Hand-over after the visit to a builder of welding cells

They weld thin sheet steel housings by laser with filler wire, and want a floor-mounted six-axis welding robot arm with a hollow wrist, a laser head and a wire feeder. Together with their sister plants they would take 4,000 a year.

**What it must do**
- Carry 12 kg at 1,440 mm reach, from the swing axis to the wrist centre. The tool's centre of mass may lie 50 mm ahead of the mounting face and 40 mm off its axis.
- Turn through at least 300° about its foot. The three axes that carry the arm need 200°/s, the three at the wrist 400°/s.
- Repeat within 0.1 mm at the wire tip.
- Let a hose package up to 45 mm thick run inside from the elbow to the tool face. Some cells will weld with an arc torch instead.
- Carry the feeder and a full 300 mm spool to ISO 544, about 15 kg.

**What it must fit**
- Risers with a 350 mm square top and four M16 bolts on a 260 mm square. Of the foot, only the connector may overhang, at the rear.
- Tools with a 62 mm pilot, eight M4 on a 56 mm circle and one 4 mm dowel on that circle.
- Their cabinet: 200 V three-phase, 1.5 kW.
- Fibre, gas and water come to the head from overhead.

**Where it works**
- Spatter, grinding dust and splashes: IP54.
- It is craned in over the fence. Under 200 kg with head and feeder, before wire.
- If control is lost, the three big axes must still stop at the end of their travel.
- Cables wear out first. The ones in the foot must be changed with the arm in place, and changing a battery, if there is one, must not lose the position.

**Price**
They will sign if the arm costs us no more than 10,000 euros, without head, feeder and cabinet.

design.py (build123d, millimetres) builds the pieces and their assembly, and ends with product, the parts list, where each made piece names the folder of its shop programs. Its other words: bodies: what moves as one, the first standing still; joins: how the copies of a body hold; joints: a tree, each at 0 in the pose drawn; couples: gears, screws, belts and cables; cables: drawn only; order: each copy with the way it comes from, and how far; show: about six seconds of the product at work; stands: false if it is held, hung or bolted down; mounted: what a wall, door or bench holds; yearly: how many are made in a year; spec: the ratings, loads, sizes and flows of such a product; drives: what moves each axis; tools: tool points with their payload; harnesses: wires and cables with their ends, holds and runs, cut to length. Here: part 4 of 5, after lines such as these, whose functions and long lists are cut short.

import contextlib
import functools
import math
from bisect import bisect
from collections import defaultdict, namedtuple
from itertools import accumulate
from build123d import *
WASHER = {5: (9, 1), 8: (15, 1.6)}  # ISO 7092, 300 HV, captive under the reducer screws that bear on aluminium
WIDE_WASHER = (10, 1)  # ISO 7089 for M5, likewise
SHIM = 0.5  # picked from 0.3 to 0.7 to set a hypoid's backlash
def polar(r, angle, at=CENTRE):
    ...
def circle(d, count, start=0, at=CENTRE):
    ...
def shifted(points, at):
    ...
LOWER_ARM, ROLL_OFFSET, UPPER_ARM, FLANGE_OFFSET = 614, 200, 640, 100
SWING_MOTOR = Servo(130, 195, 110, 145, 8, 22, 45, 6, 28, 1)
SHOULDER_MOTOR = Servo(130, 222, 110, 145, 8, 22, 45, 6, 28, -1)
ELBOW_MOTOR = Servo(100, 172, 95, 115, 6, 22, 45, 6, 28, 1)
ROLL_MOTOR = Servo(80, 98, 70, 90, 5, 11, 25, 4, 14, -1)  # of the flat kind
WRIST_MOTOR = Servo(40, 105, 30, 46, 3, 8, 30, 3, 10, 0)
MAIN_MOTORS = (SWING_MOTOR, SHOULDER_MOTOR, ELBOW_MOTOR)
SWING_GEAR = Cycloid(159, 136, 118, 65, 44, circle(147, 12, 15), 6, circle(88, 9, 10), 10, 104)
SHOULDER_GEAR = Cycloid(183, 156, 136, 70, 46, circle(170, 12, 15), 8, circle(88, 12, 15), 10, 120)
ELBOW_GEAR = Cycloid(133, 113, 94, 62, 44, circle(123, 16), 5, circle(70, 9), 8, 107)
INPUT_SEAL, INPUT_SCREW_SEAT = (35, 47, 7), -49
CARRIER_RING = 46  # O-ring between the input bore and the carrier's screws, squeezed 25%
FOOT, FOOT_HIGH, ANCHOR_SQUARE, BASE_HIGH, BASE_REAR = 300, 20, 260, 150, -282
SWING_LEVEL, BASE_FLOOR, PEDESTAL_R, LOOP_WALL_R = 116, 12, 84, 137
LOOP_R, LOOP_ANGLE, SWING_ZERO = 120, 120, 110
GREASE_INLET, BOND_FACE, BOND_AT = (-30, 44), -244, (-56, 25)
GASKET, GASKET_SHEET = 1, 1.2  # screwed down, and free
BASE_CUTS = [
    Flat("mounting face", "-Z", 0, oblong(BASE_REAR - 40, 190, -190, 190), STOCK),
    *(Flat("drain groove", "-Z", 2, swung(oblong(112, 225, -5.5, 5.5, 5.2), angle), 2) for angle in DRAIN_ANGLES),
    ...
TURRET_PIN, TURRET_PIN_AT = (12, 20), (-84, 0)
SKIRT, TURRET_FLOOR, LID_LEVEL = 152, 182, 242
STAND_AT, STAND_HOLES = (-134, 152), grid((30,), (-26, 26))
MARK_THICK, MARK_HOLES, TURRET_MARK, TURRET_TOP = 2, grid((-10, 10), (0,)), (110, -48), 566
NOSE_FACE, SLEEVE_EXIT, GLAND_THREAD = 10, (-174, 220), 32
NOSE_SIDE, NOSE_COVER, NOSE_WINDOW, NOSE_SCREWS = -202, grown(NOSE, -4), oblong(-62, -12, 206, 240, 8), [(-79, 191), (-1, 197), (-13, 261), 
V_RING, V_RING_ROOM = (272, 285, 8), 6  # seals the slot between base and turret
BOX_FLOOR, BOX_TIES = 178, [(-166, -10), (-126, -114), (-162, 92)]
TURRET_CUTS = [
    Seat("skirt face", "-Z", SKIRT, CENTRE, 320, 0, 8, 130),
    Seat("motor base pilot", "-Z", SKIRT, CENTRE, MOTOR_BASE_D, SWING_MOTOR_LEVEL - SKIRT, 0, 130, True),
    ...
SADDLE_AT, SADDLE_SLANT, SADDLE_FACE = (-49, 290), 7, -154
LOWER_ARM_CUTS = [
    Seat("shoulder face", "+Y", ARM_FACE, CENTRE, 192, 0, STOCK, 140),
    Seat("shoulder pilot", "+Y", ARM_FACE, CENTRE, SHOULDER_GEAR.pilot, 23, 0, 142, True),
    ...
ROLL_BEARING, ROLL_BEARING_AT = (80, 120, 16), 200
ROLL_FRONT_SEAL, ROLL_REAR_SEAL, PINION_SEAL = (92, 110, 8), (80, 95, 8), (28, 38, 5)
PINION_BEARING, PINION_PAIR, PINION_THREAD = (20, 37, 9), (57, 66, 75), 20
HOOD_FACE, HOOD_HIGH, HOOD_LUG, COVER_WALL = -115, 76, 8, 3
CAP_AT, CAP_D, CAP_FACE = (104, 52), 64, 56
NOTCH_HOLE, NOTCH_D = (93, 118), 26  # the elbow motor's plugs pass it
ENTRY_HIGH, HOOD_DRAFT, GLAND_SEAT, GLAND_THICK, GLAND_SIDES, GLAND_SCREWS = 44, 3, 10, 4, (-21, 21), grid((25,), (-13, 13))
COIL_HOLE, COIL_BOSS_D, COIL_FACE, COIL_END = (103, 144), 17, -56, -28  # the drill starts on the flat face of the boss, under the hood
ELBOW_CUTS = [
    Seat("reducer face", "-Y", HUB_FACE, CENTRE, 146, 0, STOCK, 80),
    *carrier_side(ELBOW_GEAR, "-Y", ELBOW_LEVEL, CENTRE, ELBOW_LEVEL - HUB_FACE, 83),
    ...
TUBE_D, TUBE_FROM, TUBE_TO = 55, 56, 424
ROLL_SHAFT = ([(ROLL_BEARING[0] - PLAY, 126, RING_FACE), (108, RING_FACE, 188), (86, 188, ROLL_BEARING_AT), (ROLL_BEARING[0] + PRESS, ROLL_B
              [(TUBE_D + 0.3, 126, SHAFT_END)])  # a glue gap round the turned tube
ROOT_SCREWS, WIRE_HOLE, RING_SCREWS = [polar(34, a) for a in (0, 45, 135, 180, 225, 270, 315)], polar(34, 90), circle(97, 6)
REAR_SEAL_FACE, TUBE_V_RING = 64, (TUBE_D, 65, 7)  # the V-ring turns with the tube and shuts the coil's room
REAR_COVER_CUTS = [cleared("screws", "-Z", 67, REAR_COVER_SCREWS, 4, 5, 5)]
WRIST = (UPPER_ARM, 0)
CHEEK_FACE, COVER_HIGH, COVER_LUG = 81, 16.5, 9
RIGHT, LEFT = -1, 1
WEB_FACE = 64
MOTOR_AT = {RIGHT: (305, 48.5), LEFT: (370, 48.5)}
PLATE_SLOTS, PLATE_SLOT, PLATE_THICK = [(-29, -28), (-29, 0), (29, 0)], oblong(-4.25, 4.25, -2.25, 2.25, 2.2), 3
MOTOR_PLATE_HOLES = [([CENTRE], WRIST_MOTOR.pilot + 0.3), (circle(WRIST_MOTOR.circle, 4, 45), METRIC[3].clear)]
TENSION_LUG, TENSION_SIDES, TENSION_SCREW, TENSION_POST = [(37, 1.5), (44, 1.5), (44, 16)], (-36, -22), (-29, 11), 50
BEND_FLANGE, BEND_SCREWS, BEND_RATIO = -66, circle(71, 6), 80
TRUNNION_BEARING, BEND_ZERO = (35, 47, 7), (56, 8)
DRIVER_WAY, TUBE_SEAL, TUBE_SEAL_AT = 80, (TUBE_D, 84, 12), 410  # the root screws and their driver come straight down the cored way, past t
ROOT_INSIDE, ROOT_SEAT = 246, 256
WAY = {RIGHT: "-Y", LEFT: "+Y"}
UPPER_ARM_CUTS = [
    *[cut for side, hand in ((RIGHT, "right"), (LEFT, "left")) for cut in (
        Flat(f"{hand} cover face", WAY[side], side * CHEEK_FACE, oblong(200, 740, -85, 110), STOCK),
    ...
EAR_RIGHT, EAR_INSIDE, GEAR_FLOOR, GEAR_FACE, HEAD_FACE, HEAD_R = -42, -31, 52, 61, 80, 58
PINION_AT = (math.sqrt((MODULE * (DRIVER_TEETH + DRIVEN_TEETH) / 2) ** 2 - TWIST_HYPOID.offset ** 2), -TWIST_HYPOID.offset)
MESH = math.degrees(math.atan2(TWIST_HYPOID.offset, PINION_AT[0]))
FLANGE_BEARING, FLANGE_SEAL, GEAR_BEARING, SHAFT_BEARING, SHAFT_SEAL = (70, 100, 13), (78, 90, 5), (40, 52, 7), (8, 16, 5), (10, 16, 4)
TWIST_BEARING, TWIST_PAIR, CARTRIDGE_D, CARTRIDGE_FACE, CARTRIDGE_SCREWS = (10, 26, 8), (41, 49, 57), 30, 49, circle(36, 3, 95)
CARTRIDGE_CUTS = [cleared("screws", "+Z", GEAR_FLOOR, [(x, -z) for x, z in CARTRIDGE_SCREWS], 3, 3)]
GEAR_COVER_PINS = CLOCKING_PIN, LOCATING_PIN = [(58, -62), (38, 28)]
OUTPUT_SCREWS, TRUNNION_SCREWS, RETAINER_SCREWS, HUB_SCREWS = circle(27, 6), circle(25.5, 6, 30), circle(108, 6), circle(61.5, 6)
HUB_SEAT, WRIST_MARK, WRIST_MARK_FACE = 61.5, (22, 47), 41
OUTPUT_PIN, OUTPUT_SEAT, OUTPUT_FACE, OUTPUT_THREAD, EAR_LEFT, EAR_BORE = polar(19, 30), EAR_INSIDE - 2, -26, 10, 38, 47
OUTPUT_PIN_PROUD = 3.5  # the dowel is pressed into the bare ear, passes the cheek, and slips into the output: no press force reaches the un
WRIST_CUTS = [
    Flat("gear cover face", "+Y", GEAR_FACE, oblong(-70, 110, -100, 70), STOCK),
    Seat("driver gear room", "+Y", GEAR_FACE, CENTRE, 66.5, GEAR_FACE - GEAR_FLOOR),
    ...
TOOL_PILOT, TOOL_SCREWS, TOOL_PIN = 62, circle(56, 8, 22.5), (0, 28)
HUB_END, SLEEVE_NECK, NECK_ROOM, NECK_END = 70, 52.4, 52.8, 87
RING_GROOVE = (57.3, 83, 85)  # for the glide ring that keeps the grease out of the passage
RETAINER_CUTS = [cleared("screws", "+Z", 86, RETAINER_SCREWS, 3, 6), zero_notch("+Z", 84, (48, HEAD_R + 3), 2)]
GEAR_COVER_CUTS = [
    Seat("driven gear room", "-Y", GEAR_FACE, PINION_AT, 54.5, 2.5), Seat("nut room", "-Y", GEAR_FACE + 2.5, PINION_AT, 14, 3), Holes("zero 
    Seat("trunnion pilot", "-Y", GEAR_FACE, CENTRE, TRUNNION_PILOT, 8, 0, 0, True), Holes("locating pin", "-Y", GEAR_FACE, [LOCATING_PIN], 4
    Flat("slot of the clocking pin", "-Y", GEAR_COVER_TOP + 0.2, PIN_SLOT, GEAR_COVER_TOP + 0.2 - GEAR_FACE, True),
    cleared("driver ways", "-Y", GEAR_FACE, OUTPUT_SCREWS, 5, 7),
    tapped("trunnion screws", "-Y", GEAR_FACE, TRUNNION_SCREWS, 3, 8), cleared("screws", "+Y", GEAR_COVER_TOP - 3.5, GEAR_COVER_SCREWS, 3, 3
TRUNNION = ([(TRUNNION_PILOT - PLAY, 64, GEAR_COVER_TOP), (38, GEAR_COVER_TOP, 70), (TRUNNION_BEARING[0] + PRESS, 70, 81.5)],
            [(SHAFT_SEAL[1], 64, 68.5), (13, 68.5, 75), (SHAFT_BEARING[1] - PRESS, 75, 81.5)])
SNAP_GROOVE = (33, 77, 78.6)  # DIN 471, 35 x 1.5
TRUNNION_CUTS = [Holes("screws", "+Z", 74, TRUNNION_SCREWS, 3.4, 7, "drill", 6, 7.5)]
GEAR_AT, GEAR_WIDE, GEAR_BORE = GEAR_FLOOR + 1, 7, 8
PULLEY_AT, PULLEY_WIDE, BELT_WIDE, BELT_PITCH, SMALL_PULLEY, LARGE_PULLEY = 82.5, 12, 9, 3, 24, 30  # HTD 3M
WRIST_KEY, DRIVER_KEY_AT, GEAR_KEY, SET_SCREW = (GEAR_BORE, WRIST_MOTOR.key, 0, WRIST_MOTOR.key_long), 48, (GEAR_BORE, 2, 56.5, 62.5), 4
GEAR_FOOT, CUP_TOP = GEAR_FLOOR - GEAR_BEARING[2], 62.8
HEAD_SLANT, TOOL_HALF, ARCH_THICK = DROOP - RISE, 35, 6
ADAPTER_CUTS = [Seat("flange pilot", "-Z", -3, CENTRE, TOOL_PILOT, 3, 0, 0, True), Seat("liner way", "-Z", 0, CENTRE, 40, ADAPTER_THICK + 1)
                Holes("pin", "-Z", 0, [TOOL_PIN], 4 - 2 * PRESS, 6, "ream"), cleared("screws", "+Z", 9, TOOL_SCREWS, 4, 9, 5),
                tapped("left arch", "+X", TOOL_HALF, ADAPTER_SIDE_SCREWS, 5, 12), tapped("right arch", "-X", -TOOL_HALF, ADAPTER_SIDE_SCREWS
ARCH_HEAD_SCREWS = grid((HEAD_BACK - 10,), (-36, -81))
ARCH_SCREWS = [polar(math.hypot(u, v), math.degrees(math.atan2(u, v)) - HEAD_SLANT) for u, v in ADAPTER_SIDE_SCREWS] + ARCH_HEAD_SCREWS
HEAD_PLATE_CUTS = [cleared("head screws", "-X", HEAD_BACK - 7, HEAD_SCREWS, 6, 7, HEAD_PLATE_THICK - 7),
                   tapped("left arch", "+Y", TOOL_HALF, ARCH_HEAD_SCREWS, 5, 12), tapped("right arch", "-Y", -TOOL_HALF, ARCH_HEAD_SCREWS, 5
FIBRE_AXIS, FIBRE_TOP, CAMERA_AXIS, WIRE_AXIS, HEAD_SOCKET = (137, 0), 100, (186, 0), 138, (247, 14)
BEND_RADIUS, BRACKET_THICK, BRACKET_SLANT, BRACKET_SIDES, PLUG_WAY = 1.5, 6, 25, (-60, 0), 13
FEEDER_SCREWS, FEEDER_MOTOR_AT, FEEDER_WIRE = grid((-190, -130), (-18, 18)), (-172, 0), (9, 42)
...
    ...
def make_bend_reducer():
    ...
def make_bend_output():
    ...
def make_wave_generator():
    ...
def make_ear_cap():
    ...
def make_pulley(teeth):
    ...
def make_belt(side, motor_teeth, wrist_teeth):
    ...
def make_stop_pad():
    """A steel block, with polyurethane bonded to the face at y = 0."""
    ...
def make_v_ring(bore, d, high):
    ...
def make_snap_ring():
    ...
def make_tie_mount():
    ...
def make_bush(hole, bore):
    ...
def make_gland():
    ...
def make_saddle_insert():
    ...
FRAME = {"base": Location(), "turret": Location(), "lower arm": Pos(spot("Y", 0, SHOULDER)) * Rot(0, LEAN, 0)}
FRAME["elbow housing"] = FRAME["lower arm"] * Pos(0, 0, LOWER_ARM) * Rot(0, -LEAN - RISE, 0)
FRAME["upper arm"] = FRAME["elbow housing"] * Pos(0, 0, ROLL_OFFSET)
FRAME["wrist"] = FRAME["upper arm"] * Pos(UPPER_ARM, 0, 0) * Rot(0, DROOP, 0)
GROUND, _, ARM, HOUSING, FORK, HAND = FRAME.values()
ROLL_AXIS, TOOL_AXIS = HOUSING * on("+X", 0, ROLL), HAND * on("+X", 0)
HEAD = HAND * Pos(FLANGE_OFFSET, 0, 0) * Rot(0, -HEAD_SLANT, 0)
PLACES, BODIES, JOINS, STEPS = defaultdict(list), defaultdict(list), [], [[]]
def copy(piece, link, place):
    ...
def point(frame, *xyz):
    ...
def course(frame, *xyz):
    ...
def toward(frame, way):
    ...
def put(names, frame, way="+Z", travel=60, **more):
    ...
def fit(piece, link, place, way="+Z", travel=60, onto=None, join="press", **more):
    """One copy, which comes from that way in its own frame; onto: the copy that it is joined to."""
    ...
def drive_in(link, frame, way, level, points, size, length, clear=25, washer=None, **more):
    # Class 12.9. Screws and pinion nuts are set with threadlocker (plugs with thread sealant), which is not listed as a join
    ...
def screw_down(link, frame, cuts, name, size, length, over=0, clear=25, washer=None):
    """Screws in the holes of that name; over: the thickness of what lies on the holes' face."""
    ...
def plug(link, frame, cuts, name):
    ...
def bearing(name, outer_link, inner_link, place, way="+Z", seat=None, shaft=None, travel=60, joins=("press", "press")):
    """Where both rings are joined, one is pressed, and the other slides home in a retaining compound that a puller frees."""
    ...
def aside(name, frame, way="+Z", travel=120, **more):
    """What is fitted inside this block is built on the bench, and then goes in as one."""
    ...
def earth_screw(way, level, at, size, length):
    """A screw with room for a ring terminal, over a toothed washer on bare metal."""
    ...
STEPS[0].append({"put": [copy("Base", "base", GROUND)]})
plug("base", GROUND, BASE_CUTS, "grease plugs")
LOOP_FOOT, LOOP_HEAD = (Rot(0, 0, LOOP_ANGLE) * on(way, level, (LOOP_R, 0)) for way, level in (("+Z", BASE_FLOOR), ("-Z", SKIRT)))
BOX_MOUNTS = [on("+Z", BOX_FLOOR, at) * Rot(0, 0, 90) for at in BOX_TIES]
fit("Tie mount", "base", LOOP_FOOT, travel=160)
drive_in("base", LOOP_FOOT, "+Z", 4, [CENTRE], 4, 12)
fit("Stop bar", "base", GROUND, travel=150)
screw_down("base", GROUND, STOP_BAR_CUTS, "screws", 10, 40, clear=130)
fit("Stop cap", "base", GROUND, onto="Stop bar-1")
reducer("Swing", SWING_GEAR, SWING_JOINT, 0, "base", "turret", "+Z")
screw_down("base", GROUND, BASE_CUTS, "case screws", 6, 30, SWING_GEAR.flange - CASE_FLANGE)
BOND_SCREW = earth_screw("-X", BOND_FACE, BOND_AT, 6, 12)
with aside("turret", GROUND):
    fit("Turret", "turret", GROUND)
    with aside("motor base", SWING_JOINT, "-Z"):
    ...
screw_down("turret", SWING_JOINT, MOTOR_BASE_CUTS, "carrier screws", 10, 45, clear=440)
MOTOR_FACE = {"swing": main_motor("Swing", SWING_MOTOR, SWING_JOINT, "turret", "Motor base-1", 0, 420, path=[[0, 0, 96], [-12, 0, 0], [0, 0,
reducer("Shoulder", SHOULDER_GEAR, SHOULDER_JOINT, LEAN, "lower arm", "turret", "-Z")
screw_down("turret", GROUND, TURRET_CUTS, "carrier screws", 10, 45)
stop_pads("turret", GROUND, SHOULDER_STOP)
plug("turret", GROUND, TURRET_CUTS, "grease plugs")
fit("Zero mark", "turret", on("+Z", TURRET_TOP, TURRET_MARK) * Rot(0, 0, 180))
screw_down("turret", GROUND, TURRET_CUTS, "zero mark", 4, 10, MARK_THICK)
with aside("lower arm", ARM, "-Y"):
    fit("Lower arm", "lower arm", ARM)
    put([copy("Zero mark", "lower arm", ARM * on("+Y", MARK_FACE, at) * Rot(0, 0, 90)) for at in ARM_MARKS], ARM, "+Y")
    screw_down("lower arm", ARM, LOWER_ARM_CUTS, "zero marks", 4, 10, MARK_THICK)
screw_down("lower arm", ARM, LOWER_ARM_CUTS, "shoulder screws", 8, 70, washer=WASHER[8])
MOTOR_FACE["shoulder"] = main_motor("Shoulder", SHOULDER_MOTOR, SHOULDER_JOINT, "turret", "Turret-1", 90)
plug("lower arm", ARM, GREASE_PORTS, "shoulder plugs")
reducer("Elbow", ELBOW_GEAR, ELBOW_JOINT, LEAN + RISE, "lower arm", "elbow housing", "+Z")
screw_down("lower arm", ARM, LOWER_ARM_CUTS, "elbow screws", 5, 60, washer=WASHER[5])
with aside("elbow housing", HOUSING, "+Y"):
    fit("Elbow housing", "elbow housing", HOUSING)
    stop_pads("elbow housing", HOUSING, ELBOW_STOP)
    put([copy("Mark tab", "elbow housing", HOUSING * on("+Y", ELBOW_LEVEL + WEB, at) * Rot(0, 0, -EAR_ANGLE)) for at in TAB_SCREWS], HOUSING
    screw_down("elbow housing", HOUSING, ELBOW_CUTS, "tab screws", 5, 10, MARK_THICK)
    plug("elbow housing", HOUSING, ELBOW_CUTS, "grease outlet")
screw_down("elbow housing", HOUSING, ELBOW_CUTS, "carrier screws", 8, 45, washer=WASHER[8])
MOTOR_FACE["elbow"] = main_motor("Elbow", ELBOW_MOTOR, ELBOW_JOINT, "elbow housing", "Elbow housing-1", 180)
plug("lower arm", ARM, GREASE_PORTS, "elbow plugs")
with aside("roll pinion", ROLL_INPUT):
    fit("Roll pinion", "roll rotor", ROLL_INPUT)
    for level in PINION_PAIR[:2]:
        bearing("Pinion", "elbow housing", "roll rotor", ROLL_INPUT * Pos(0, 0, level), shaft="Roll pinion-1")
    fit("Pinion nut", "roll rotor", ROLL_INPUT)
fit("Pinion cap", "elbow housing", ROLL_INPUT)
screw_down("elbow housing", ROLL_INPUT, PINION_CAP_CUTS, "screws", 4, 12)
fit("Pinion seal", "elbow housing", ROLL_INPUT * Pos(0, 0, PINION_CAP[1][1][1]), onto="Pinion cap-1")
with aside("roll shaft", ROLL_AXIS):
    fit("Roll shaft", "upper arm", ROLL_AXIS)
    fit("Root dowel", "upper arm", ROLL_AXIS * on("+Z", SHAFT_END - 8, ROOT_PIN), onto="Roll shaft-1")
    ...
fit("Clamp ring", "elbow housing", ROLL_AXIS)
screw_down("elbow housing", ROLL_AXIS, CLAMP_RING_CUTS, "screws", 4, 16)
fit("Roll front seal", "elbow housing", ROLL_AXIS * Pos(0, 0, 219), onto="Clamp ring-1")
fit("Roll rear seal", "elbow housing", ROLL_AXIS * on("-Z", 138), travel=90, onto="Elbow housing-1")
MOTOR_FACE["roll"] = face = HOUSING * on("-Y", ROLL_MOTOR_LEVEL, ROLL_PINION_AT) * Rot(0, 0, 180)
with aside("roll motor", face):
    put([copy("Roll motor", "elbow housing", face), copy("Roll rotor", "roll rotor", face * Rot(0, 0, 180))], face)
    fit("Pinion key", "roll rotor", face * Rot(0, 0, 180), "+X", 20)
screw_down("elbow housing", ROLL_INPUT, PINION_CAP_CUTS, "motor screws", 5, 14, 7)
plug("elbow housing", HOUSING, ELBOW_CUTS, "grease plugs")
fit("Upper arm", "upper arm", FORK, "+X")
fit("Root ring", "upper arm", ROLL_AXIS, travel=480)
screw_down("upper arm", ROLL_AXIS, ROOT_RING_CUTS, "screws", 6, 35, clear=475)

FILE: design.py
fit("Tube seal", "upper arm", ROLL_AXIS * Pos(0, 0, TUBE_SEAL_AT), travel=320, onto="Upper arm-1")
fit("Process tube", "upper arm", ROLL_AXIS, "-Z", 380, "Roll shaft-1", "glue")
fit("Gland plate", "elbow housing", HOUSING * ENTRY, travel=100)
screw_down("elbow housing", HOUSING, ELBOW_CUTS, "gland plate screws", 5, 14, GLAND_THICK, 80)

# Wrist
SHAFT_AXIS, PINION_AXIS = HAND * on("+Y", 0), HAND * on("+Y", 0, PINION_AT)
DRIVER, DRIVEN = SHAFT_AXIS * Rot(0, 0, MESH), PINION_AXIS * Rot(0, 0, MESH)
with aside("wrist", FORK, "+X", 160):
    fit("Wrist body", "wrist", HAND)
    for at in GEAR_COVER_PINS:
        fit("Dowel", "wrist", HAND * on("+Y", GEAR_FACE - 5, at), onto="Wrist body-1")
    fit("Dowel", "wrist", HAND * on("-Y", BEND_FLANGE - OUTPUT_FACE - OUTPUT_PIN_PROUD + 10, OUTPUT_PIN), onto="Wrist body-1")  # the anvil comes through the left ear's bore
    fit("Wrist sleeve", "wrist", TOOL_AXIS, "-Z", 150, "Wrist body-1")
    with aside("twist pinion", PINION_AXIS):
        fit("Twist pinion", "twist pinion", PINION_AXIS)
        fit("Gear key", "twist pinion", DRIVEN, "+X", 20)
        for level in TWIST_PAIR[:2]:
            bearing("Twist", "wrist", "twist pinion", DRIVEN * Pos(0, 0, level), shaft="Twist pinion-1")
        fit("Cartridge", "wrist", PINION_AXIS)
    screw_down("wrist", PINION_AXIS, CARTRIDGE_CUTS, "screws", 3, 8)
    fit("Driven gear", "twist pinion", DRIVEN)
    fit("Gear nut", "twist pinion", DRIVEN * Pos(0, 0, CUP_TOP))
    with aside("driver gear", SHAFT_AXIS):
        fit("Driver gear", "twist shaft", DRIVER)
        bearing("Gear", "wrist", "twist shaft", DRIVER * Pos(0, 0, GEAR_FOOT), "-Z", seat="Wrist body-1", shaft="Driver gear-1", joins=("glue", "press"))
    fit("Gear cover", "wrist", HAND, "+Y")
    screw_down("wrist", HAND, GEAR_COVER_CUTS, "screws", 3, 10)
    with aside("flange", TOOL_AXIS):
        fit("Flange", "flange", TOOL_AXIS)
        fit("Sleeve seal", "flange", TOOL_AXIS * Pos(0, 0, RING_GROOVE[1] + 0.15), "-Z", 30)
        with aside("retainer", TOOL_AXIS, "-Z"):
            fit("Retainer", "wrist", TOOL_AXIS)
            fit("Flange seal", "wrist", TOOL_AXIS * Pos(0, 0, HEAD_FACE + 0.5), onto="Retainer-1")
        bearing("Flange", "wrist", "flange", TOOL_AXIS * Pos(0, 0, HEAD_FACE - FLANGE_BEARING[2]), "-Z", shaft="Flange-1")
        fit("Twist shim", "flange", TOOL_AXIS * Pos(0, 0, HEAD_FACE - FLANGE_BEARING[2] - SHIM), "-Z")
        fit("Twist ring gear", "flange", TOOL_AXIS, "-Z")
        drive_in("flange", TOOL_AXIS, "-Z", HUB_SEAT, HUB_SCREWS, 4, 16)
    screw_down("wrist", TOOL_AXIS, RETAINER_CUTS, "screws", 3, 12)
    plug("wrist", HAND, WRIST_CUTS, "grease plugs")
    fit("Zero mark", "wrist", HAND * on("+Z", WRIST_MARK_FACE, WRIST_MARK))
    screw_down("wrist", HAND, WRIST_CUTS, "zero mark", 4, 8, MARK_THICK)
BEND_JOINT, BEND_OUTPUT = FORK * on("-Y", BEND_FLANGE, WRIST), HAND * on("-Y", BEND_FLANGE)
put([copy("Bend reducer", "upper arm", BEND_JOINT), copy("Bend output", "wrist", BEND_OUTPUT), copy("Wave generator", "wave generator", BEND_JOINT)], BEND_JOINT)
screw_down("upper arm", FORK, UPPER_ARM_CUTS, "bend reducer screws", 4, 16, 7)
drive_in("wrist", HAND, "+Y", OUTPUT_SEAT, OUTPUT_SCREWS, 5, 16, washer=WIDE_WASHER, path=[course(HAND, 0, 30, 0), course(HAND, 0, 0, 90)])
fit("Ear cap", "wrist", HAND * on("-Y", EAR_LEFT), onto="Wrist body-1", path=[course(HAND, 0, -20, 0), course(HAND, 0, 0, 90)])
with aside("wrist shaft", SHAFT_AXIS):
    fit("Wrist shaft", "twist shaft", DRIVER)
    fit("Wrist key", "twist shaft", DRIVER * Pos(0, 0, DRIVER_KEY_AT), "+X", 20)
with aside("trunnion", SHAFT_AXIS):
    fit("Trunnion", "wrist", SHAFT_AXIS)
    fit("Shaft seal", "wrist", SHAFT_AXIS * Pos(0, 0, TRUNNION[1][0][2] - SHAFT_SEAL[2]), "-Z", onto="Trunnion-1")
screw_down("wrist", SHAFT_AXIS, TRUNNION_CUTS, "screws", 3, 12)
bearing("Trunnion", "upper arm", "wrist", SHAFT_AXIS * Pos(0, 0, 70), seat="Upper arm-1", shaft="Trunnion-1", joins=("glue", "press"))  # cures where the reducer has located the wrist
fit("Snap ring", "wrist", SHAFT_AXIS * Pos(0, 0, SNAP_GROOVE[1]), onto="Trunnion-1", join="snap")
bearing("Shaft", "wrist", "twist shaft", DRIVER * Pos(0, 0, 75), seat="Trunnion-1")


def pulley(piece, link, place):
    """A key drives it; one set screw bears on the key, and one on the shaft."""
    fit("Wrist key", link, place, "+X", 10)
    name = fit(piece, link, place, travel=30)
    for way, seat in (("+X", GEAR_BORE / 2 + 0.4 * WRIST_MOTOR.key), ("+Y", GEAR_BORE / 2)):
        fit("Set screw", link, place * on(way, seat + SET_SCREW, (0, PULLEY_WIDE / 2)), travel=15)
    return name


BELTS = {}
for axis, side, hand, sizes, link, shaft in (("bend", RIGHT, "right", ("Large", "Small"), "wave generator", FORK * on("-Y", 0, WRIST)),
                                             ("twist", LEFT, "left", ("Small", "Large"), "twist shaft", DRIVER)):
    MOTOR_FACE[axis] = face = (web := FORK * on(WAY[side], side * WEB_FACE, MOTOR_AT[side]) * Rot(0, 0, 90 + 90 * side)) * Rot(0, 180, 0)
    with aside(f"{axis} motor", web, travel=150):
        put([copy("Wrist motor", "upper arm", face), copy("Wrist rotor", f"{axis} rotor", face)], face)
        fit(f"{hand.capitalize()} motor plate", "upper arm", web)
        drive_in("upper arm", web, "+Z", PLATE_THICK, MOTOR_PLATE_HOLES[1][0], 3, 8)
        drive_in("upper arm", web, WAY[side].replace("Y", "X"), side * (12 - TENSION_POST), [TENSION_SCREW], 3, 12)
        first = pulley(f"{sizes[0]} pulley", f"{axis} rotor", web * Rot(0, 0, 180) * Pos(0, 0, PULLEY_AT - WEB_FACE))
    screw_down("upper arm", FORK, UPPER_ARM_CUTS, f"{hand} plate screws", 4, 10, PLATE_THICK)
    second = pulley(f"{sizes[1]} pulley", link, shaft * Pos(0, 0, PULLEY_AT))
    BELTS[axis] = {"follows": f"{axis} rotor", "drive": link, "between": [first, second], "belt": fit(f"{axis.capitalize()} belt", "upper arm", FORK, in_place="wound")}

# Wiring hardware and covers. Bushes and grommets are slit, and close round the laid harness.
# Lid, nose cover, hood, caps, rear cover, clamp ring, gear cover, retainer, motor base and the motors' flanges go on with liquid gasket, which is not drawn
COIL_FOOT, COIL_HEAD, NOTCH = HOUSING * on("-Y", COIL_FACE, COIL_HOLE), ROLL_AXIS * on("-Z", ROLL_SHAFT[0][0][1], WIRE_HOLE), HOUSING * on("+Y", -1, NOTCH_HOLE)
ROOT_BUSH = ROLL_AXIS * on("+Z", ROOT_SEAT, WIRE_HOLE)
SADDLE_PLACE, NOSE_GLAND, HOOD_GLAND = ARM * on("-Y", SADDLE_FACE, SADDLE_AT) * Rot(0, 0, SADDLE_SLANT), on("+X", NOSE_FACE, SLEEVE_EXIT), HOUSING * ENTRY * GLAND_FACE
fit("Cable bush", "elbow housing", COIL_FOOT, travel=140, onto="Elbow housing-1")
fit("Cable bush", "upper arm", COIL_HEAD, travel=90, onto="Roll shaft-1")
fit("Cable bush", "upper arm", ROOT_BUSH, onto="Root ring-1", path=[course(FORK, 17, 0, 0), course(FORK, 0, 45, 10), course(FORK, -12, 0, 0), course(FORK, 0, 80, 0)])
fit("Gland", "turret", NOSE_GLAND)
fit("Gland", "elbow housing", HOOD_GLAND, travel=30)
fit("Lead bush", "elbow housing", NOTCH, travel=100, onto="Elbow housing-1")
fit("Saddle insert", "lower arm", SADDLE_PLACE)
fit("Saddle", "lower arm", SADDLE_PLACE, onto="Saddle insert-1", join="clamp")
screw_down("lower arm", ARM, LOWER_ARM_CUTS, "saddle screws", 5, 10, SADDLE_THICK)
drive_in("lower arm", SADDLE_PLACE, "+Z", SADDLE_HIGH + SADDLE_THICK, INSERT_SCREWS, 4, 6)

fit("Nose cover", "turret", on("-Y", NOSE_SIDE))
screw_down("turret", GROUND, TURRET_CUTS, "nose screws", 4, 10, LID_THICK)
PLATE_INSIDE = BASE_REAR - GASKET
with aside("rear plate", GROUND, "-X"):
    fit("Rear plate", "base", GROUND)
    fit("Rear gasket", "base", GROUND, "+X")
    fit("Base socket", "base", on("-X", PLATE_INSIDE - REAR_THICK, SOCKET_AT))
    drive_in("base", GROUND, "-X", PLATE_INSIDE - REAR_THICK - 4, shifted(SOCKET_SCREWS, SOCKET_AT), 4, 8)
    EARTH_SCREW = earth_screw("+X", PLATE_INSIDE, EARTH_AT, 4, 6)
    fit("Battery", "base", on("+X", PLATE_INSIDE, BATTERY_AT))
    drive_in("base", GROUND, "+X", PLATE_INSIDE + 3, shifted(BATTERY_SCREWS, BATTERY_AT), 3, 6)
    put([copy("Spacer", "base", on("+X", PLATE_INSIDE, at)) for at in shifted(BOARD_HOLES, BOARD_AT)], GROUND, "+X")
    fit("Backup board", "base", on("+X", PLATE_INSIDE + SPACER, BOARD_AT))
    drive_in("base", GROUND, "+X", PLATE_INSIDE + SPACER + BOARD_THICK, shifted(BOARD_HOLES, BOARD_AT), 3, 14)
screw_down("base", GROUND, BASE_CUTS, "plate screws", 5, 14, GASKET + REAR_THICK)
fit("Loop gasket", "base", GROUND, "+Y")
fit("Loop cover", "base", GROUND, "+Y")
screw_down("base", GROUND, BASE_CUTS, "loop cover screws", 4, 10, GASKET + LID_THICK)
fit("Turret lid", "turret", GROUND, travel=20)
screw_down("turret", GROUND, TURRET_CUTS, "lid screws", 5, 12, LID_THICK)
for at in LID_GROMMETS:
    fit("Grommet", "turret", on("+Z", LID_LEVEL, at), onto="Turret lid-1", join="snap")
fit("Hood", "elbow housing", HOUSING, "-Y", 120)
screw_down("elbow housing", HOUSING, ELBOW_CUTS, "hood screws", 4, 16, HOOD_LUG)
fit("Rear cover", "elbow housing", ROLL_AXIS, "-Z", 30)
screw_down("elbow housing", ROLL_AXIS, REAR_COVER_CUTS, "screws", 4, 12)
fit("Tube V-ring", "upper arm", ROLL_AXIS * on("-Z", REAR_SEAL_FACE), travel=20, onto="Process tube-1")
fit("Elbow cap", "elbow housing", HOUSING * Pos(spot("Y", CAP_FACE, CAP_AT)), "+Y", 20)
screw_down("elbow housing", HOUSING, ELBOW_CUTS, "cap screws", 4, 10, 3)
for side, hand in ((RIGHT, "Right"), (LEFT, "Left")):
    fit(f"{hand} gasket", "upper arm", FORK, WAY[side])
    fit(f"{hand} cover", "upper arm", FORK, WAY[side])
    screw_down("upper arm", FORK, UPPER_ARM_CUTS, f"{hand.lower()} cover screws", 4, 16, GASKET + COVER_LUG)

# Wire feeder, spool and welding head
FEEDER, STAND_PLACE = HOUSING * SHELF, on("+Z", LID_LEVEL, STAND_AT) * Rot(0, 0, 90)
SPOOL_AXIS = STAND_PLACE * on("+X", 0, (0, SPOOL_HIGH))
with aside("feeder", HOUSING, "-X"):
    fit("Feeder bracket", "elbow housing", HOUSING)
    for part in ("gearbox", "motor", "knob"):
        fit(f"Feeder {part}", "elbow housing", FEEDER)
    drive_in("elbow housing", FEEDER, "-Z", -BRACKET_THICK, FEEDER_SCREWS, 6, 14)
screw_down("elbow housing", HOUSING, ELBOW_CUTS, "bracket screws", 6, 16, BRACKET_THICK)
fit("Spool stand", "turret", STAND_PLACE)
screw_down("turret", GROUND, TURRET_CUTS, "stand screws", 8, 20, STAND_THICK)
put([copy("Spool spindle", "turret", SPOOL_AXIS), copy("Spool hub", "spool", SPOOL_AXIS)], SPOOL_AXIS)
drive_in("turret", SPOOL_AXIS, "-Z", -STAND_THICK, SPINDLE_SCREWS, 8, 20)
fit("Spool", "spool", SPOOL_AXIS, travel=140)
fit("Spool nut", "spool", SPOOL_AXIS)
ADAPTER_PLACE = TOOL_AXIS * Pos(0, 0, FLANGE_OFFSET)
with aside("tool adapter", ADAPTER_PLACE, travel=60):
    fit("Tool adapter", "flange", ADAPTER_PLACE)
    fit("Dowel", "flange", ADAPTER_PLACE * on("+Z", -5, TOOL_PIN), "-Z", onto="Tool adapter-1")
screw_down("flange", ADAPTER_PLACE, ADAPTER_CUTS, "screws", 4, 16)
for side in (RIGHT, LEFT):
    fit("Tool arch", "flange", HEAD * on("-Y", side * TOOL_HALF + ARCH_THICK * (side > 0)), "+Z" if side < 0 else "-Z")
    drive_in("flange", HEAD, WAY[side], side * (TOOL_HALF + ARCH_THICK), ARCH_SCREWS[:2], 5, 16)
with aside("head", HEAD, "+X"):
    for part, way in (("Head body", "+Z"), ("Collimator", "+Z"), ("Camera tube", "+Z"), ("Camera", "+Z"), ("Focus unit", "-Z")):
        fit(part, "flange", HEAD, way)
    fit("Nozzle", "flange", HEAD, path=[course(HEAD, 0, 0, -10), course(HEAD, 50, 0, 0)])
    fit("Head plate", "flange", HEAD, "-X")
    screw_down("flange", HEAD, HEAD_PLATE_CUTS, "head screws", 6, 16)
for side in (RIGHT, LEFT):
    drive_in("flange", HEAD, WAY[side], side * (TOOL_HALF + ARCH_THICK), ARCH_HEAD_SCREWS, 5, 16)


# ================================================================ wiring
# Three harnesses, which part at inline plugs in the turret's box and under the hood. In each, the shared nets branch at one set of splices.
ENDS, HOLDS, WIRES, PAIRS, HARNESSES = {}, {}, [], [], []


def end(name, holder, by, place, **more):
    """A plug or terminal that leaves along the z axis of its place; holder: a copy, or the link in which it lies loose."""
    ENDS[name] = {"body" if holder in FRAME else "on": holder, "by": by, "at": point(place, 0, 0, 0), "out": toward(place, "+Z"), "row": toward(place, "+X"), **more}


def hold(name, frame, at, along, **how):
    HOLDS[name] = {"at": point(frame, *at), "along": course(frame, *along), **how}


def led(frame, *points):
    return [point(frame, *p) for p in points]


def sleeved(*via, cover="sleeve"):
    return {"via": list(via), "cover": cover}


def harness(name, runs, **more):
    """Gathers the ends, holds and wires that were listed since the last one."""
    HARNESSES.append({"name": name, "ends": dict(ENDS), "holds": dict(HOLDS), "runs": runs, "wires": WIRES[:], "cables": PAIRS[:], **more})
    for listed in (ENDS, HOLDS, WIRES, PAIRS):
        listed.clear()


def own(*axes):
    return [f"{axis.upper()}_{lead}" for axis in axes for lead in ("U", "V", "W", "BRAKE")]


Load = namedtuple("Load", "copy motor plug gauge amps")
SERVOS = {"swing": Load("Swing motor-1", SWING_MOTOR, "M23 6", "AWG14", 9.8), "shoulder": Load("Shoulder motor-1", SHOULDER_MOTOR, "M23 6", "AWG12", 13),
          "elbow": Load("Elbow motor-1", ELBOW_MOTOR, "M17 7", "AWG16", 5.8), "roll": Load("Roll motor-1", ROLL_MOTOR, "Mini-Fit 2x3", "AWG22", 2.3),
          "bend": Load("Wrist motor-1", WRIST_MOTOR, "Micro-Fit 2x3", "AWG24", 1.6), "twist": Load("Wrist motor-2", WRIST_MOTOR, "Micro-Fit 2x3", "AWG24", 1.6)}
AXES, FEED, COMMON, PAIR = list(SERVOS), ["FEED_PLUS", "FEED_MINUS"], ["BRAKE_0V", "PE"], {"DATA_A": "blue", "DATA_B": "white", "SCREEN": "grey"}
BUS = ["ENC_5V", "0V", *PAIR, "BACKUP"]
LINK = ["+5V", "0V", *PAIR, "0V", "+5V"]  # the last two sense the supply at the board
HEAVY = own("swing")[:3] + own("shoulder")[:3]  # on the socket's 40 A pins
PINS = {"socket": [*HEAVY, *LINK, "BRAKE_0V", *(net for net in own(*AXES) if net not in HEAVY), *FEED, "PE"],
        "link": LINK, "bus": BUS, "splices": BUS + COMMON, "earth splice": ["PE"], "frame earth": ["PE"], "plate earth": ["PE"], "feeder": FEED,
        "elbow inline": [*own("elbow")[:3], "PE"], "roll inline": [*own("roll"), "ELBOW_BRAKE", *FEED, "BRAKE_0V"], "arm inline": own(*AXES[4:]), "arm bus": BUS,
        "wrist inline": own(*AXES[4:]) + COMMON, "wrist bus": BUS,
        **{f"{axis} power": [*own(axis)[:3], "PE", own(axis)[3], "BRAKE_0V"] for axis in AXES}, **{f"{axis} encoder": BUS for axis in AXES}}


def conductor(net, axes):
    """The size, colour and current of a wire that serves these axes."""
    load, count = SERVOS.get(net.split("_")[0].lower(), SERVOS[axes[0]]), len(axes)
    supply, amps = "AWG22" if count > 2 else "AWG24", round(0.5 * count / len(AXES), 2)
    by_net = {"ENC_5V": (f"{supply} PTFE red", amps), "+5V": (f"{supply} PTFE red", amps), "0V": (f"{supply} PTFE black", amps), "BACKUP": ("AWG26 PTFE orange", 0.001),
              "BRAKE_0V": (f"{supply} PTFE blue", round(0.4 * count, 1)), "PE": (f"{max((SERVOS[axis] for axis in axes), key=lambda servo: servo.amps).gauge} PTFE green-yellow", 0),
              "PLUS": ("AWG22 PTFE brown", 2.5), "MINUS": ("AWG22 PTFE grey", 2.5), "BRAKE": ("AWG26 PTFE yellow", 0.5),
              **{phase: (f"{load.gauge} PTFE 600 V {colour}", load.amps) for phase, colour in zip("UVW", ("red", "white", "black"))}}
    return by_net.get(net) or by_net[net.split("_")[1]]


def wire(start, stop, nets, axes=AXES):
    """Joins the pins of these nets at two ends; the data go by a screened twisted pair, whose drain wire is earthed in the cabinet."""
    pins = lambda name, net: [k for k, other in enumerate(PINS[name], 1) if other == net]
    links = [(net, a, b) for net in dict.fromkeys(nets) for a, b in zip(pins(start, net), pins(stop, net))]
    WIRES.extend([net, f"{start}.{a}", f"{stop}.{b}", *conductor(net, axes)] for net, a, b in links if net not in PAIR)
    if cores := [[net, str(a), str(b), PAIR[net], 0.05] for net, a, b in links if net in PAIR]:
        PAIRS.append({"kind": "3x0.08 screened twisted pair with drain wire, FEP robot cable", "d": 2.6, "from": start, "to": stop, "cores": cores})


def motor_plugs(axis, source, **more):
    load = SERVOS[axis]
    for kind, by, mouth in zip(("power", "encoder"), (load.plug, "M12 8" if load.motor in MAIN_MOTORS else "JST PH 6"), motor_sockets(load.motor)):
        end(f"{axis} {kind}", load.copy, by, MOTOR_FACE[axis] * mouth.location, keyed="by the lead's length and its axis label", **more)
        wire("splices", f"{axis} {kind}", BUS + COMMON, [axis])
    wire(source, f"{axis} power", own(axis))


# No two inline pairs in one room share a housing, nor any with a motor's plug there; the 5 V bus has a series of its own.
BOX_PLUGS = {"elbow inline": ("Mega-Fit 2x2", -132, 5.8), "roll inline": ("Mini-Fit 2x4", -153, 5), "arm inline": ("Micro-Fit 2x4", -173, 4), "arm bus": ("JST SM 6", -192, 3)}
HOOD_PLUGS = {"wrist inline": ("Micro-Fit 2x5", (170, 113.5), 28), "wrist bus": ("JST SM 6", (92, 143), 65)}
INLINE = {**{name: ("Turret-1", by, on("+Y", -72, (x, BOX_FLOOR + high))) for name, (by, x, high) in BOX_PLUGS.items()},
          **{name: ("Elbow housing-1", by, HOUSING * on("-Y", HOOD_FACE + 4, at) * Rot(0, 0, wall)) for name, (by, at, wall) in HOOD_PLUGS.items()}}


def inline(name, mate=None, **more):
    """The half of an inline pair on the base's side, or, with the harness that it mates, the other half."""
    casting, by, place = INLINE[name]
    end(name, casting, by, place * Rot(180 * bool(mate), 0, 0), **({"mates": f"{mate}.{name}"} if mate else {}), **more)


def splices(link, place):
    end("splices", link, "splice", place, along=toward(place, "+Z"), pins={str(k): point(place, *at, 0) for k, at in enumerate(circle(8, len(PINS["splices"])), 1)})


# Base harness. It goes in, and out again, by the rear window with its plugs on; through the loop window a hand leads them up into the box and closes both ties.
SOCKET_BACK = on("+X", PLATE_INSIDE - REAR_THICK + SOCKET_DEEP, SOCKET_AT)
end("socket", "Base socket-1", "ferrule", SOCKET_BACK, pins={str(k): point(SOCKET_BACK, *at, 0) for k, at in enumerate(SOCKET_PINS[:len(PINS["socket"])], 1)})
ENDS["plate earth"] = {"on": EARTH_SCREW, "by": "ring M4", "at": [PLATE_INSIDE + TOOTHED, *EARTH_AT], "out": [0, 0, 1], "row": [1, 0, 0]}
ENDS["frame earth"] = {"on": BOND_SCREW, "by": "ring M6", "at": [BOND_FACE - TOOTHED, *BOND_AT], "out": [0, 0, 1], "row": [-1, 0, 0]}
ENDS["link"], ENDS["bus"] = ({"board": "Backup board-1", "ref": ref} for ref in ("J1", "J2"))
end("earth splice", "base", "splice", on("+X", -225, (-12, 24)), along=[1, 0, 0])
splices("turret", on("-Y", 30, (-205, 222)))
wire("socket", "link", LINK)
wire("bus", "splices", BUS)
wire("socket", "splices", ["BRAKE_0V"])
for name in ("socket", "frame earth", "plate earth", "splices"):
    wire("earth splice", name, ["PE"])
for axis in AXES[:2]:
    motor_plugs(axis, "socket", after="Turret lid-1")
for name in BOX_PLUGS:
    inline(name)
    wire("socket", name, own(*AXES) + FEED)
    wire("splices", name, BUS + COMMON, AXES[2:])
LOOP_LOW, LOOP_TOP = BASE_FLOOR + MOUNT_HIGH + BUNDLE_D / 2, SKIRT - MOUNT_HIGH - BUNDLE_D / 2
SWING_LOOP = [[*polar(LOOP_R, LOOP_ANGLE - back), z] for back, z in
              ((25, LOOP_LOW - 6), (55, LOOP_LOW - 6), (93, LOOP_LOW - 6), (113, 42), (121, 82), (113, 122), (93, LOOP_TOP + 5), (55, LOOP_TOP + 5), (25, LOOP_TOP + 3))]
hold("base split", GROUND, (-190, 10, 48), (1, 0.2, 0))
for k, (name, place) in enumerate((("loop foot", LOOP_FOOT), ("loop head", LOOP_HEAD), ("box split", BOX_MOUNTS[0])), 1):
    hold(name, place, (0, 0, MOUNT_HIGH + BUNDLE_D / 2), (0, 1, 0), tie=f"Tie mount-{k}")
hold("swing grommet", GROUND, (*LID_GROMMETS[0], LID_LEVEL), (0, 0, 1), by="Grommet-1")
hold("box tie", BOX_MOUNTS[2], (0, 0, MOUNT_HIGH + BUNDLE_D / 3), (0, -1, 0), tie="Tie mount-5")
hold("shoulder grommet", GROUND, (*LID_GROMMETS[1], LID_LEVEL), (0, 0, 1), by="Grommet-2")
hold("shoulder split", GROUND, (20, 135, 300), (1, 0.3, 0.4))
harness("Base", [
    ["socket", 100, "base split"], ["plate earth", 120, "base split"], ["frame earth", 115, "base split"], ["earth splice", 55, "base split"], ["link", 110, "base split"], ["bus", 100, "base split"],
    sleeved("base split", 250, [-165, -35, 40], [-132, -15, 28], [-124, 40, 28], [-95, 80, 27], "loop foot", cover="braid"),  # slack to draw the rear plate out for a battery change
    sleeved("loop foot", 595, *SWING_LOOP, "loop head", cover="braid"),
    sleeved("loop head", 205, [-92, 76, 139], [-113, 34, 141], [-114, 12, 168], [-134, -4, 195], "box split", cover="braid"),
    ["box split", 75, "splices"], *(["box split", length, [-196, -26, 190], name] for name, length in zip(BOX_PLUGS, (140, 120, 100, 88))),
    sleeved("box split", 150, [-198, 14, 196], [-178, 50, 200], "swing grommet"),
    sleeved("swing grommet", 115, "swing power"), sleeved("swing grommet", 160, "swing encoder"),
    sleeved("box split", 160, [-208, 14, 190], [-200, 70, 190], "box tie", 76, "shoulder grommet"),
    sleeved("shoulder grommet", 185, [-100, 120, 285], "shoulder split"),
    sleeved("shoulder split", 100, "shoulder power"), sleeved("shoulder split", 140, "shoulder encoder")], after="Twist belt-1")

# Arm harness. It comes with its conduit and plugs on; its ends are fed through the glands plug by plug, and the conduit clicks into them.
SLEEVE = f"grey conduit {SLEEVE_BORE}"
for name in INLINE:
    inline(name, "Base" if name in BOX_PLUGS else None)
end("feeder", "Feeder motor-1", "M12 power 4", FEEDER * on("+Y", 31, (FEEDER_MOTOR_AT[0], 116)))
splices("elbow housing", HOUSING * on("-Z", 150, (104, -170)))
for name in BOX_PLUGS:
    wire(name, "splices", BUS + COMMON, AXES[2:])
wire("roll inline", "feeder", FEED)
wire("roll inline", "elbow power", ["ELBOW_BRAKE"])
wire("arm inline", "wrist inline", own(*AXES[4:]))
motor_plugs("elbow", "elbow inline")
motor_plugs("roll", "roll inline")
for name in HOOD_PLUGS:
    wire("splices", name, BUS + COMMON, AXES[4:])
hold("duct", BOX_MOUNTS[1], (0, 0, MOUNT_HIGH + BUNDLE_D / 2), (0, -1, 0), tie="Tie mount-4")
hold("nose", NOSE_GLAND, (0, 0, 14), (0, 0, 1), by="Gland-1")
hold("saddle", SADDLE_PLACE, (0, 0, SLEEVE_HIGH), (0, 1, 0), by="Saddle insert-1")
hold("hood", HOOD_GLAND, (0, 0, 14), (0, 0, 1), by="Gland-2")
hold("hood split", HOOD_GLAND, (0, 0, -10), (0, 0, -1))
hold("notch", NOTCH, (0, 0, -4), (0, 0, 1), by="Lead bush-1")
hold("elbow split", HOUSING, (*NOTCH_HOLE[:1], 75, NOTCH_HOLE[1]), (0, 1, 0))
harness("Arm", [
    *([name, length, "duct"] for name, length in zip(BOX_PLUGS, (62, 58, 72, 88))),
    sleeved("duct", 185, [-88, -120, 205], [-54, -138, 213], [-34, -168, 219], "nose"),
    sleeved("nose", 585, [95, -190, 250], [135, -200, 350], *led(ARM, (-30, -200, 20), (-36, -182, 160)), "saddle", cover=SLEEVE),
    sleeved("saddle", 455, *led(ARM, (-72, -178, 430), (-70, -182, 540)), *led(HOUSING, (25, -178, 10)), "hood", cover=SLEEVE),
    ["hood", 24, "hood split"], ["hood split", 39, "roll power"], ["hood split", 48, "roll encoder"], ["hood split", 50, "splices"],
    ["hood split", 90, *led(HOUSING, (135, -134, 119), (155, -136, 120)), "wrist inline"], ["hood split", 57, "wrist bus"],
    sleeved("hood split", 195, *led(HOUSING, (122, -135, 118), (141, -105, 114), (128, -70, 112), (100, -45, 118)), "notch"), sleeved("notch", 81, "elbow split"),
    sleeved("elbow split", 70, "elbow power"), sleeved("elbow split", 105, "elbow encoder"),
    sleeved("elbow split", 465, *led(HOUSING, (20, 90, 135), (-160, 95, 150)), "feeder")], after="Gland-2")

# Wrist harness. In the upper arm it is braided, with shrink sleeve on the branch to the splices, gripped by a bush in the root ring and tied to both webs.
# Its crimped contacts are drawn back through the roll shaft, and click into their two housings under the hood.
for name in HOOD_PLUGS:
    inline(name, "Arm", fitted_in_place=True)
    wire(name, "splices", BUS + COMMON, AXES[4:])
splices("upper arm", FORK * on("-X", 426, (WEB_FACE + 6.5, -6)))
for axis in AXES[4:]:
    motor_plugs(axis, "wrist inline")
ROLL_COIL = led(FORK, *((100 - 14 * math.sin(math.pi * k / 12) + 0.3 * k, *polar(47, 280 + 45 * k)) for k in range(12)), (112, 6, 36))
hold("coil foot", COIL_FOOT, (0, 0, -4), (0, 0, -1), by="Cable bush-1")
hold("coil head", COIL_HEAD, (0, 0, -4), (0, 0, -1), by="Cable bush-2")
hold("root", ROOT_BUSH, (0, 0, -4), (0, 0, 1), by="Cable bush-3")
for name, x, side in (("web tie", 276, LEFT), ("wrist split", 376, LEFT), ("splice tie", 396, LEFT), ("twist split", 376, RIGHT)):
    hold(name, FORK, (x, side * (WEB_FACE + 6.5), -6), (1, 0, 0), tie="Upper arm-1")  # through the web's tie holes
harness("Wrist", [
    ["wrist inline", 115, *led(HOUSING, (160, -76, 114), (118, -74, 122)), "coil foot"], ["wrist bus", 51, "coil foot"],
    sleeved("coil foot", 520, *ROLL_COIL, "coil head", cover="braid"),
    sleeved("coil head", 122.5, "root", cover="braid"),
    sleeved("root", 130, *led(FORK, (272, 6, 35), (274, 26, 30), (258, 46, 12), (255, 62, -3)), "web tie", 101, "wrist split", cover="braid"),
    *(sleeved("wrist split", length, *led(FORK, (350, 76, 0), (x + 8, 78, 20), (x, 73, 44)), f"bend {kind}", cover="braid")
      for kind, x, length in (("power", 316, 120), ("encoder", 302, 135))),
    sleeved("wrist split", 20, "splice tie", 30, "splices", cover="shrink"),
    sleeved("wrist split", 200, *led(FORK, (358, 68, -13), (345, 52, -21), (340, 0, -33), (345, -52, -21), (358, -68, -13)), "twist split", cover="braid"),
    *(sleeved("twist split", 105, *led(FORK, (396, -71, 12), (x, -72, 44)), f"twist {kind}", cover="braid") for kind, x in (("power", 372), ("encoder", 382)))], after="Cable bush-3")

end("cell", "Battery-1", "lead", on("+X", PLATE_INSIDE + 21, (BATTERY_AT[0], BATTERY_AT[1] + 14)), pitch=2.5)
ENDS["board"] = {"board": "Backup board-1", "ref": "J3"}
WIRES += [["CELL", "cell.1", "board.1", "AWG26 red", 0.001], ["0V", "cell.2", "board.2", "AWG26 black", 0.001]]
harness("Battery", [["cell", 70, "board"]], after="Backup board-1")

# The head's fibre, gas and cooling water hoses and cables gather above it, and go on in a cloth sleeve to the laser source
HEAD_MAST, HOSES = 255, ("gas", "water in", "water out")
end("fibre", "Collimator-1", "lead", HEAD * on("+Z", FIBRE_TOP, FIBRE_AXIS))
end("gas", "Head body-1", "fitting", HEAD * on("+Z", -65, (120, 33)))
end("water in", "Head body-1", "fitting", HEAD * on("+Z", -65, (136, 33)))
end("water out", "Head body-1", "fitting", HEAD * on("+Z", -65, (152, 33)))
end("camera", "Camera-1", "M12 8", HEAD * on("+Z", 62, CAMERA_AXIS))
end("mirror drive", "Head body-1", "M17 7", HEAD * on("+Z", -69, HEAD_SOCKET))
ENDS["source"] = {"by": "open", "body": "flange", "at": point(HEAD, *FIBRE_AXIS, HEAD_MAST), "out": toward(HEAD, "-Z")}
hold("mast", HEAD, (*FIBRE_AXIS, 185), (0, 0, 1))
harness("Head", [["fibre", 85, "mast"], *([hose, 280, "mast"] for hose in HOSES), ["camera", 105, "mast"], ["mirror drive", 265, *led(HEAD, (250, 14, 30), (215, 22, 115)), "mast"],
                 sleeved("mast", 70, "source", cover=SLEEVE)],
        cables=[{"kind": kind, "d": d, "from": "source", "to": to} for kind, d, to in
                (("fibre", 7, "fibre"), *(("PU hose 6x4", 6, hose) for hose in HOSES), ("camera cable", 4.5, "camera"), ("control cable", 7, "mirror drive"))])


def line(d, finish, *stops):
    """stops: a link, then the points that it carries."""
    through = [(link, Vector(*at)) for link, *points in stops for at in points]
    ways = [through[min(k + 1, len(through) - 1)][1] - through[max(k - 1, 0)][1] for k in range(len(through))]
    return {"d": d, "finish": finish, "through": [[link, list(at), list(way.normalized())] for (link, at), way in zip(through, ways)]}


LINER = "#d23c28 plastic"
LINES = [
    line(7, LINER, ("turret", *led(SPOOL_AXIS, (-78, 70, 68), (-20, 150, 68), (40, 220, 66))),  # wire liner, spool to feeder
         ("lower arm", [-270, 200, 728], [-420, 130, 715], [-605, 50, 676], [-700, 10, 749]), ("elbow housing", *led(FEEDER, (-222, *FEEDER_WIRE)))),
    line(7, LINER, ("elbow housing", *led(FEEDER, (-26, *FEEDER_WIRE), (10, *FEEDER_WIRE)), *led(ROLL_AXIS, (0, 0, 10), (0, 0, TUBE_FROM))),  # wire liner, feeder to head
         ("upper arm", *led(FORK, (TUBE_TO, 0, 0), (570, 0, 0))), ("wrist", *led(HAND, (40, 0, 0))),
         ("flange", *led(HAND, (118, 0, 0)), *led(HEAD, (50, 0, -75), (84, 0, -165), (124, 0, -265), (WIRE_AXIS, 0, -312)))),
    line(32, "grey fabric", ("flange", *led(HEAD, (*FIBRE_AXIS, 165), (*FIBRE_AXIS, HEAD_MAST), (120, 0, 278), (80, 0, 258))),  # cloth sleeve, which hangs from the cell's balancer
         ("upper arm", [477, -10, 1385], [345, -40, 1365], [198, -70, 1440]),
         ("elbow housing", [110, -120, 1570], [0, -170, 1680], [-55, -215, 1600], [-88, -225, 1430], [-113, -230, 1236]),
         ("lower arm", [-140, -235, 1026], [-181, -235, 890], [-148, -235, 740], [-29, -235, 584], [104, -240, 482]),
         ("turret", [167, -240, 374], [197, -240, 122]), ("base", [200, -285, 28], [200, -400, 16]))]


def copies(name, piece):
    return [place * piece for place in PLACES[name]]


if __name__ == "__main__":
    assembly = Compound(children=[
        *copies("Base", make_base()),  # Base
        *copies("Grease plug", make_set_screw(10, 10)),  # Grease plug
        *copies("Tie mount", make_tie_mount()),  # Tie mount
        *copies("Screw M4x12", make_screw(4, 12)),  # Screw M4x12
        *copies("Stop bar", make_stop_bar()),  # Stop bar
        *copies("Screw M10x40", make_screw(10, 40)),  # Screw M10x40
        *copies("Stop cap", make_stop_cap()),  # Stop cap
        *copies("Swing reducer case", make_reducer_case(SWING_GEAR)),  # Swing reducer case
        *copies("Swing reducer carrier", make_reducer_carrier(SWING_GEAR)),  # Swing reducer carrier
        *copies("Swing case O-ring", make_o_ring(SWING_GEAR.pilot - 3)),  # Swing case O-ring
        *copies("Carrier O-ring", make_o_ring(CARRIER_RING)),  # Carrier O-ring
        *copies("Screw M6x30", make_screw(6, 30)),  # Screw M6x30
        *copies("Toothed washer M6", make_ring(6.4, 11, TOOTHED)),  # Toothed washer M6
        *copies("Screw M6x12", make_screw(6, 12)),  # Screw M6x12
        *copies("Turret", make_turret()),  # Turret
        *copies("Motor base", make_motor_base()),  # Motor base
        *copies("Turret dowel", make_dowel(*TURRET_PIN)),  # Turret dowel
        *copies("Stop dog", make_stop_dog()),  # Stop dog
        *copies("Cross plug", make_set_screw(8, 8)),  # Cross plug
        *copies("Screw M8x30", make_screw(8, 30)),  # Screw M8x30
        *copies("V-ring", make_v_ring(*V_RING)),  # V-ring
        *copies("Screw M10x45", make_screw(10, 45)),  # Screw M10x45
        *copies("Input seal", make_lip_seal(*INPUT_SEAL)),  # Input seal
        *copies("Swing motor", make_motor(SWING_MOTOR)),  # Swing motor
        *copies("Swing rotor", make_rotor(SWING_MOTOR)),  # Swing rotor
        *copies("Motor key", make_key(*motor_key(SWING_MOTOR))),  # Motor key
        *copies("Swing input gear", make_input_gear()),  # Swing input gear
        *copies("Screw M6x60", make_screw(6, 60)),  # Screw M6x60
        *copies("Screw M8x25", make_screw(8, 25)),  # Screw M8x25
        *copies("Shoulder reducer case", make_reducer_case(SHOULDER_GEAR)),  # Shoulder reducer case
        *copies("Shoulder reducer carrier", make_reducer_carrier(SHOULDER_GEAR)),  # Shoulder reducer carrier

        *copies("Shoulder case O-ring", make_o_ring(SHOULDER_GEAR.pilot - 3)),  # Shoulder case O-ring
        *copies("Stop pad", make_stop_pad()),  # Stop pad
        *copies("Screw M6x25", make_screw(6, 25)),  # Screw M6x25
        *copies("Zero mark", make_zero_mark()),  # Zero mark
        *copies("Screw M4x10", make_screw(4, 10)),  # Screw M4x10
        *copies("Lower arm", make_lower_arm()),  # Lower arm
        *copies("Washer screw M8x70", make_washer_screw(8, 70, WASHER[8])),  # Washer screw M8x70
        *copies("Shoulder motor", make_motor(SHOULDER_MOTOR)),  # Shoulder motor
        *copies("Shoulder rotor", make_rotor(SHOULDER_MOTOR)),  # Shoulder rotor
        *copies("Shoulder input gear", make_input_gear()),  # Shoulder input gear
        *copies("Elbow reducer case", make_reducer_case(ELBOW_GEAR)),  # Elbow reducer case
        *copies("Elbow reducer carrier", make_reducer_carrier(ELBOW_GEAR)),  # Elbow reducer carrier
        *copies("Elbow case O-ring", make_o_ring(ELBOW_GEAR.pilot - 3)),  # Elbow case O-ring
        *copies("Washer screw M5x60", make_washer_screw(5, 60, WASHER[5])),  # Washer screw M5x60
        *copies("Elbow housing", make_elbow_housing()),  # Elbow housing
        *copies("Mark tab", make_mark_tab()),  # Mark tab
        *copies("Screw M5x10", make_screw(5, 10)),  # Screw M5x10
        *copies("Washer screw M8x45", make_washer_screw(8, 45, WASHER[8])),  # Washer screw M8x45
        *copies("Elbow motor", make_motor(ELBOW_MOTOR)),  # Elbow motor
        *copies("Elbow rotor", make_rotor(ELBOW_MOTOR)),  # Elbow rotor
        *copies("Elbow input gear", make_input_gear()),  # Elbow input gear
        *copies("Roll pinion", make_roll_pinion()),  # Roll pinion
        *copies("Pinion bearing outer ring", make_race(*PINION_BEARING, True)),  # Pinion bearing outer ring
        *copies("Pinion bearing inner ring", make_race(*PINION_BEARING, False)),  # Pinion bearing inner ring
        *copies("Pinion nut", make_pinion_nut()),  # Pinion nut
        *copies("Pinion cap", make_pinion_cap()),  # Pinion cap
        *copies("Pinion seal", make_lip_seal(*PINION_SEAL)),  # Pinion seal
        *copies("Roll shaft", make_roll_shaft()),  # Roll shaft
        *copies("Root dowel", make_dowel(6, 16)),  # Root dowel
        *copies("Roll shim", make_roll_shim()),  # Roll shim
        *copies("Roll ring gear", make_roll_ring_gear()),  # Roll ring gear
        *copies("Screw M5x20", make_screw(5, 20)),  # Screw M5x20
        *copies("Roll bearing outer ring", make_race(*ROLL_BEARING, True)),  # Roll bearing outer ring
        *copies("Roll bearing inner ring", make_race(*ROLL_BEARING, False)),  # Roll bearing inner ring
        *copies("Seal collar", make_seal_collar()),  # Seal collar
        *copies("Clamp ring", make_clamp_ring()),  # Clamp ring
        *copies("Screw M4x16", make_screw(4, 16)),  # Screw M4x16
        *copies("Roll front seal", make_lip_seal(*ROLL_FRONT_SEAL)),  # Roll front seal
        *copies("Roll rear seal", make_lip_seal(*ROLL_REAR_SEAL)),  # Roll rear seal
        *copies("Roll motor", make_motor(ROLL_MOTOR)),  # Roll motor
        *copies("Roll rotor", make_rotor(ROLL_MOTOR)),  # Roll rotor
        *copies("Pinion key", make_key(*motor_key(ROLL_MOTOR))),  # Pinion key
        *copies("Screw M5x14", make_screw(5, 14)),  # Screw M5x14
        *copies("Upper arm", make_upper_arm()),  # Upper arm
        *copies("Root ring", make_root_ring()),  # Root ring
        *copies("Screw M6x35", make_screw(6, 35)),  # Screw M6x35
        *copies("Tube seal", make_tube_seal()),  # Tube seal
        *copies("Process tube", make_process_tube()),  # Process tube
        *copies("Gland plate", make_gland_plate()),  # Gland plate
        *copies("Wrist body", make_wrist_body()),  # Wrist body
        *copies("Wrist sleeve", make_wrist_sleeve()),  # Wrist sleeve
        *copies("Twist pinion", make_twist_pinion()),  # Twist pinion
        *copies("Twist bearing outer ring", make_race(*TWIST_BEARING, True)),  # Twist bearing outer ring
        *copies("Twist bearing inner ring", make_race(*TWIST_BEARING, False)),  # Twist bearing inner ring
        *copies("Cartridge", make_cartridge()),  # Cartridge
        *copies("Screw M3x8", make_screw(3, 8)),  # Screw M3x8
        *copies("Gear key", make_key(*GEAR_KEY, "B")),  # Gear key
        *copies("Driven gear", make_driven_gear()),  # Driven gear
        *copies("Gear nut", make_nut(6, 10, 3)),  # Gear nut
        *copies("Driver gear", make_driver_gear()),  # Driver gear
        *copies("Gear bearing outer ring", make_race(*GEAR_BEARING, True)),  # Gear bearing outer ring
        *copies("Gear bearing inner ring", make_race(*GEAR_BEARING, False)),  # Gear bearing inner ring
        *copies("Dowel", make_dowel(4, 10)),  # Dowel
        *copies("Gear cover", make_gear_cover()),  # Gear cover
        *copies("Screw M3x10", make_screw(3, 10)),  # Screw M3x10
        *copies("Flange", make_flange()),  # Flange
        *copies("Sleeve seal", make_ring(SLEEVE_NECK, RING_GROOVE[0] + 0.6, 1.7)),  # Sleeve seal
        *copies("Retainer", make_retainer()),  # Retainer
        *copies("Flange seal", make_lip_seal(*FLANGE_SEAL)),  # Flange seal
        *copies("Flange bearing outer ring", make_race(*FLANGE_BEARING, True)),  # Flange bearing outer ring
        *copies("Flange bearing inner ring", make_race(*FLANGE_BEARING, False)),  # Flange bearing inner ring
        *copies("Twist shim", make_twist_shim()),  # Twist shim
        *copies("Twist ring gear", make_twist_ring_gear()),  # Twist ring gear
        *copies("Screw M3x12", make_screw(3, 12)),  # Screw M3x12
        *copies("Bend reducer", make_bend_reducer()),  # Bend reducer
        *copies("Bend output", make_bend_output()),  # Bend output
        *copies("Washer screw M5x16", make_washer_screw(5, 16, WIDE_WASHER)),  # Washer screw M5x16
        *copies("Ear cap", make_ear_cap()),  # Ear cap
        *copies("Wave generator", make_wave_generator()),  # Wave generator
        *copies("Wrist shaft", make_wrist_shaft()),  # Wrist shaft
        *copies("Wrist key", make_key(*WRIST_KEY)),  # Wrist key
        *copies("Trunnion", make_trunnion()),  # Trunnion
        *copies("Shaft seal", make_lip_seal(*SHAFT_SEAL)),  # Shaft seal
        *copies("Trunnion bearing outer ring", make_race(*TRUNNION_BEARING, True)),  # Trunnion bearing outer ring
        *copies("Trunnion bearing inner ring", make_race(*TRUNNION_BEARING, False)),  # Trunnion bearing inner ring
        *copies("Snap ring", make_snap_ring()),  # Snap ring
        *copies("Shaft bearing outer ring", make_race(*SHAFT_BEARING, True)),  # Shaft bearing outer ring
        *copies("Shaft bearing inner ring", make_race(*SHAFT_BEARING, False)),  # Shaft bearing inner ring
        *copies("Wrist motor", make_motor(WRIST_MOTOR)),  # Wrist motor
        *copies("Wrist rotor", make_rotor(WRIST_MOTOR)),  # Wrist rotor
        *copies("Right motor plate", make_right_motor_plate()),  # Right motor plate
        *copies("Large pulley", make_pulley(LARGE_PULLEY)),  # Large pulley
        *copies("Set screw", make_set_screw(3, SET_SCREW)),  # Set screw
        *copies("Small pulley", make_pulley(SMALL_PULLEY)),  # Small pulley
        *copies("Bend belt", make_belt(RIGHT, LARGE_PULLEY, SMALL_PULLEY)),  # Bend belt
        *copies("Left motor plate", make_left_motor_plate()),  # Left motor plate
        *copies("Twist belt", make_belt(LEFT, SMALL_PULLEY, LARGE_PULLEY)),  # Twist belt
        *copies("Cable bush", make_bush(9, 5)),  # Cable bush
        *copies("Gland", make_gland()),  # Gland
        *copies("Lead bush", make_bush(NOTCH_D, 7)),  # Lead bush
        *copies("Saddle insert", make_saddle_insert()),  # Saddle insert
        *copies("Saddle", make_saddle()),  # Saddle
        *copies("Nose cover", make_nose_cover()),  # Nose cover
        *copies("Rear plate", make_rear_plate()),  # Rear plate
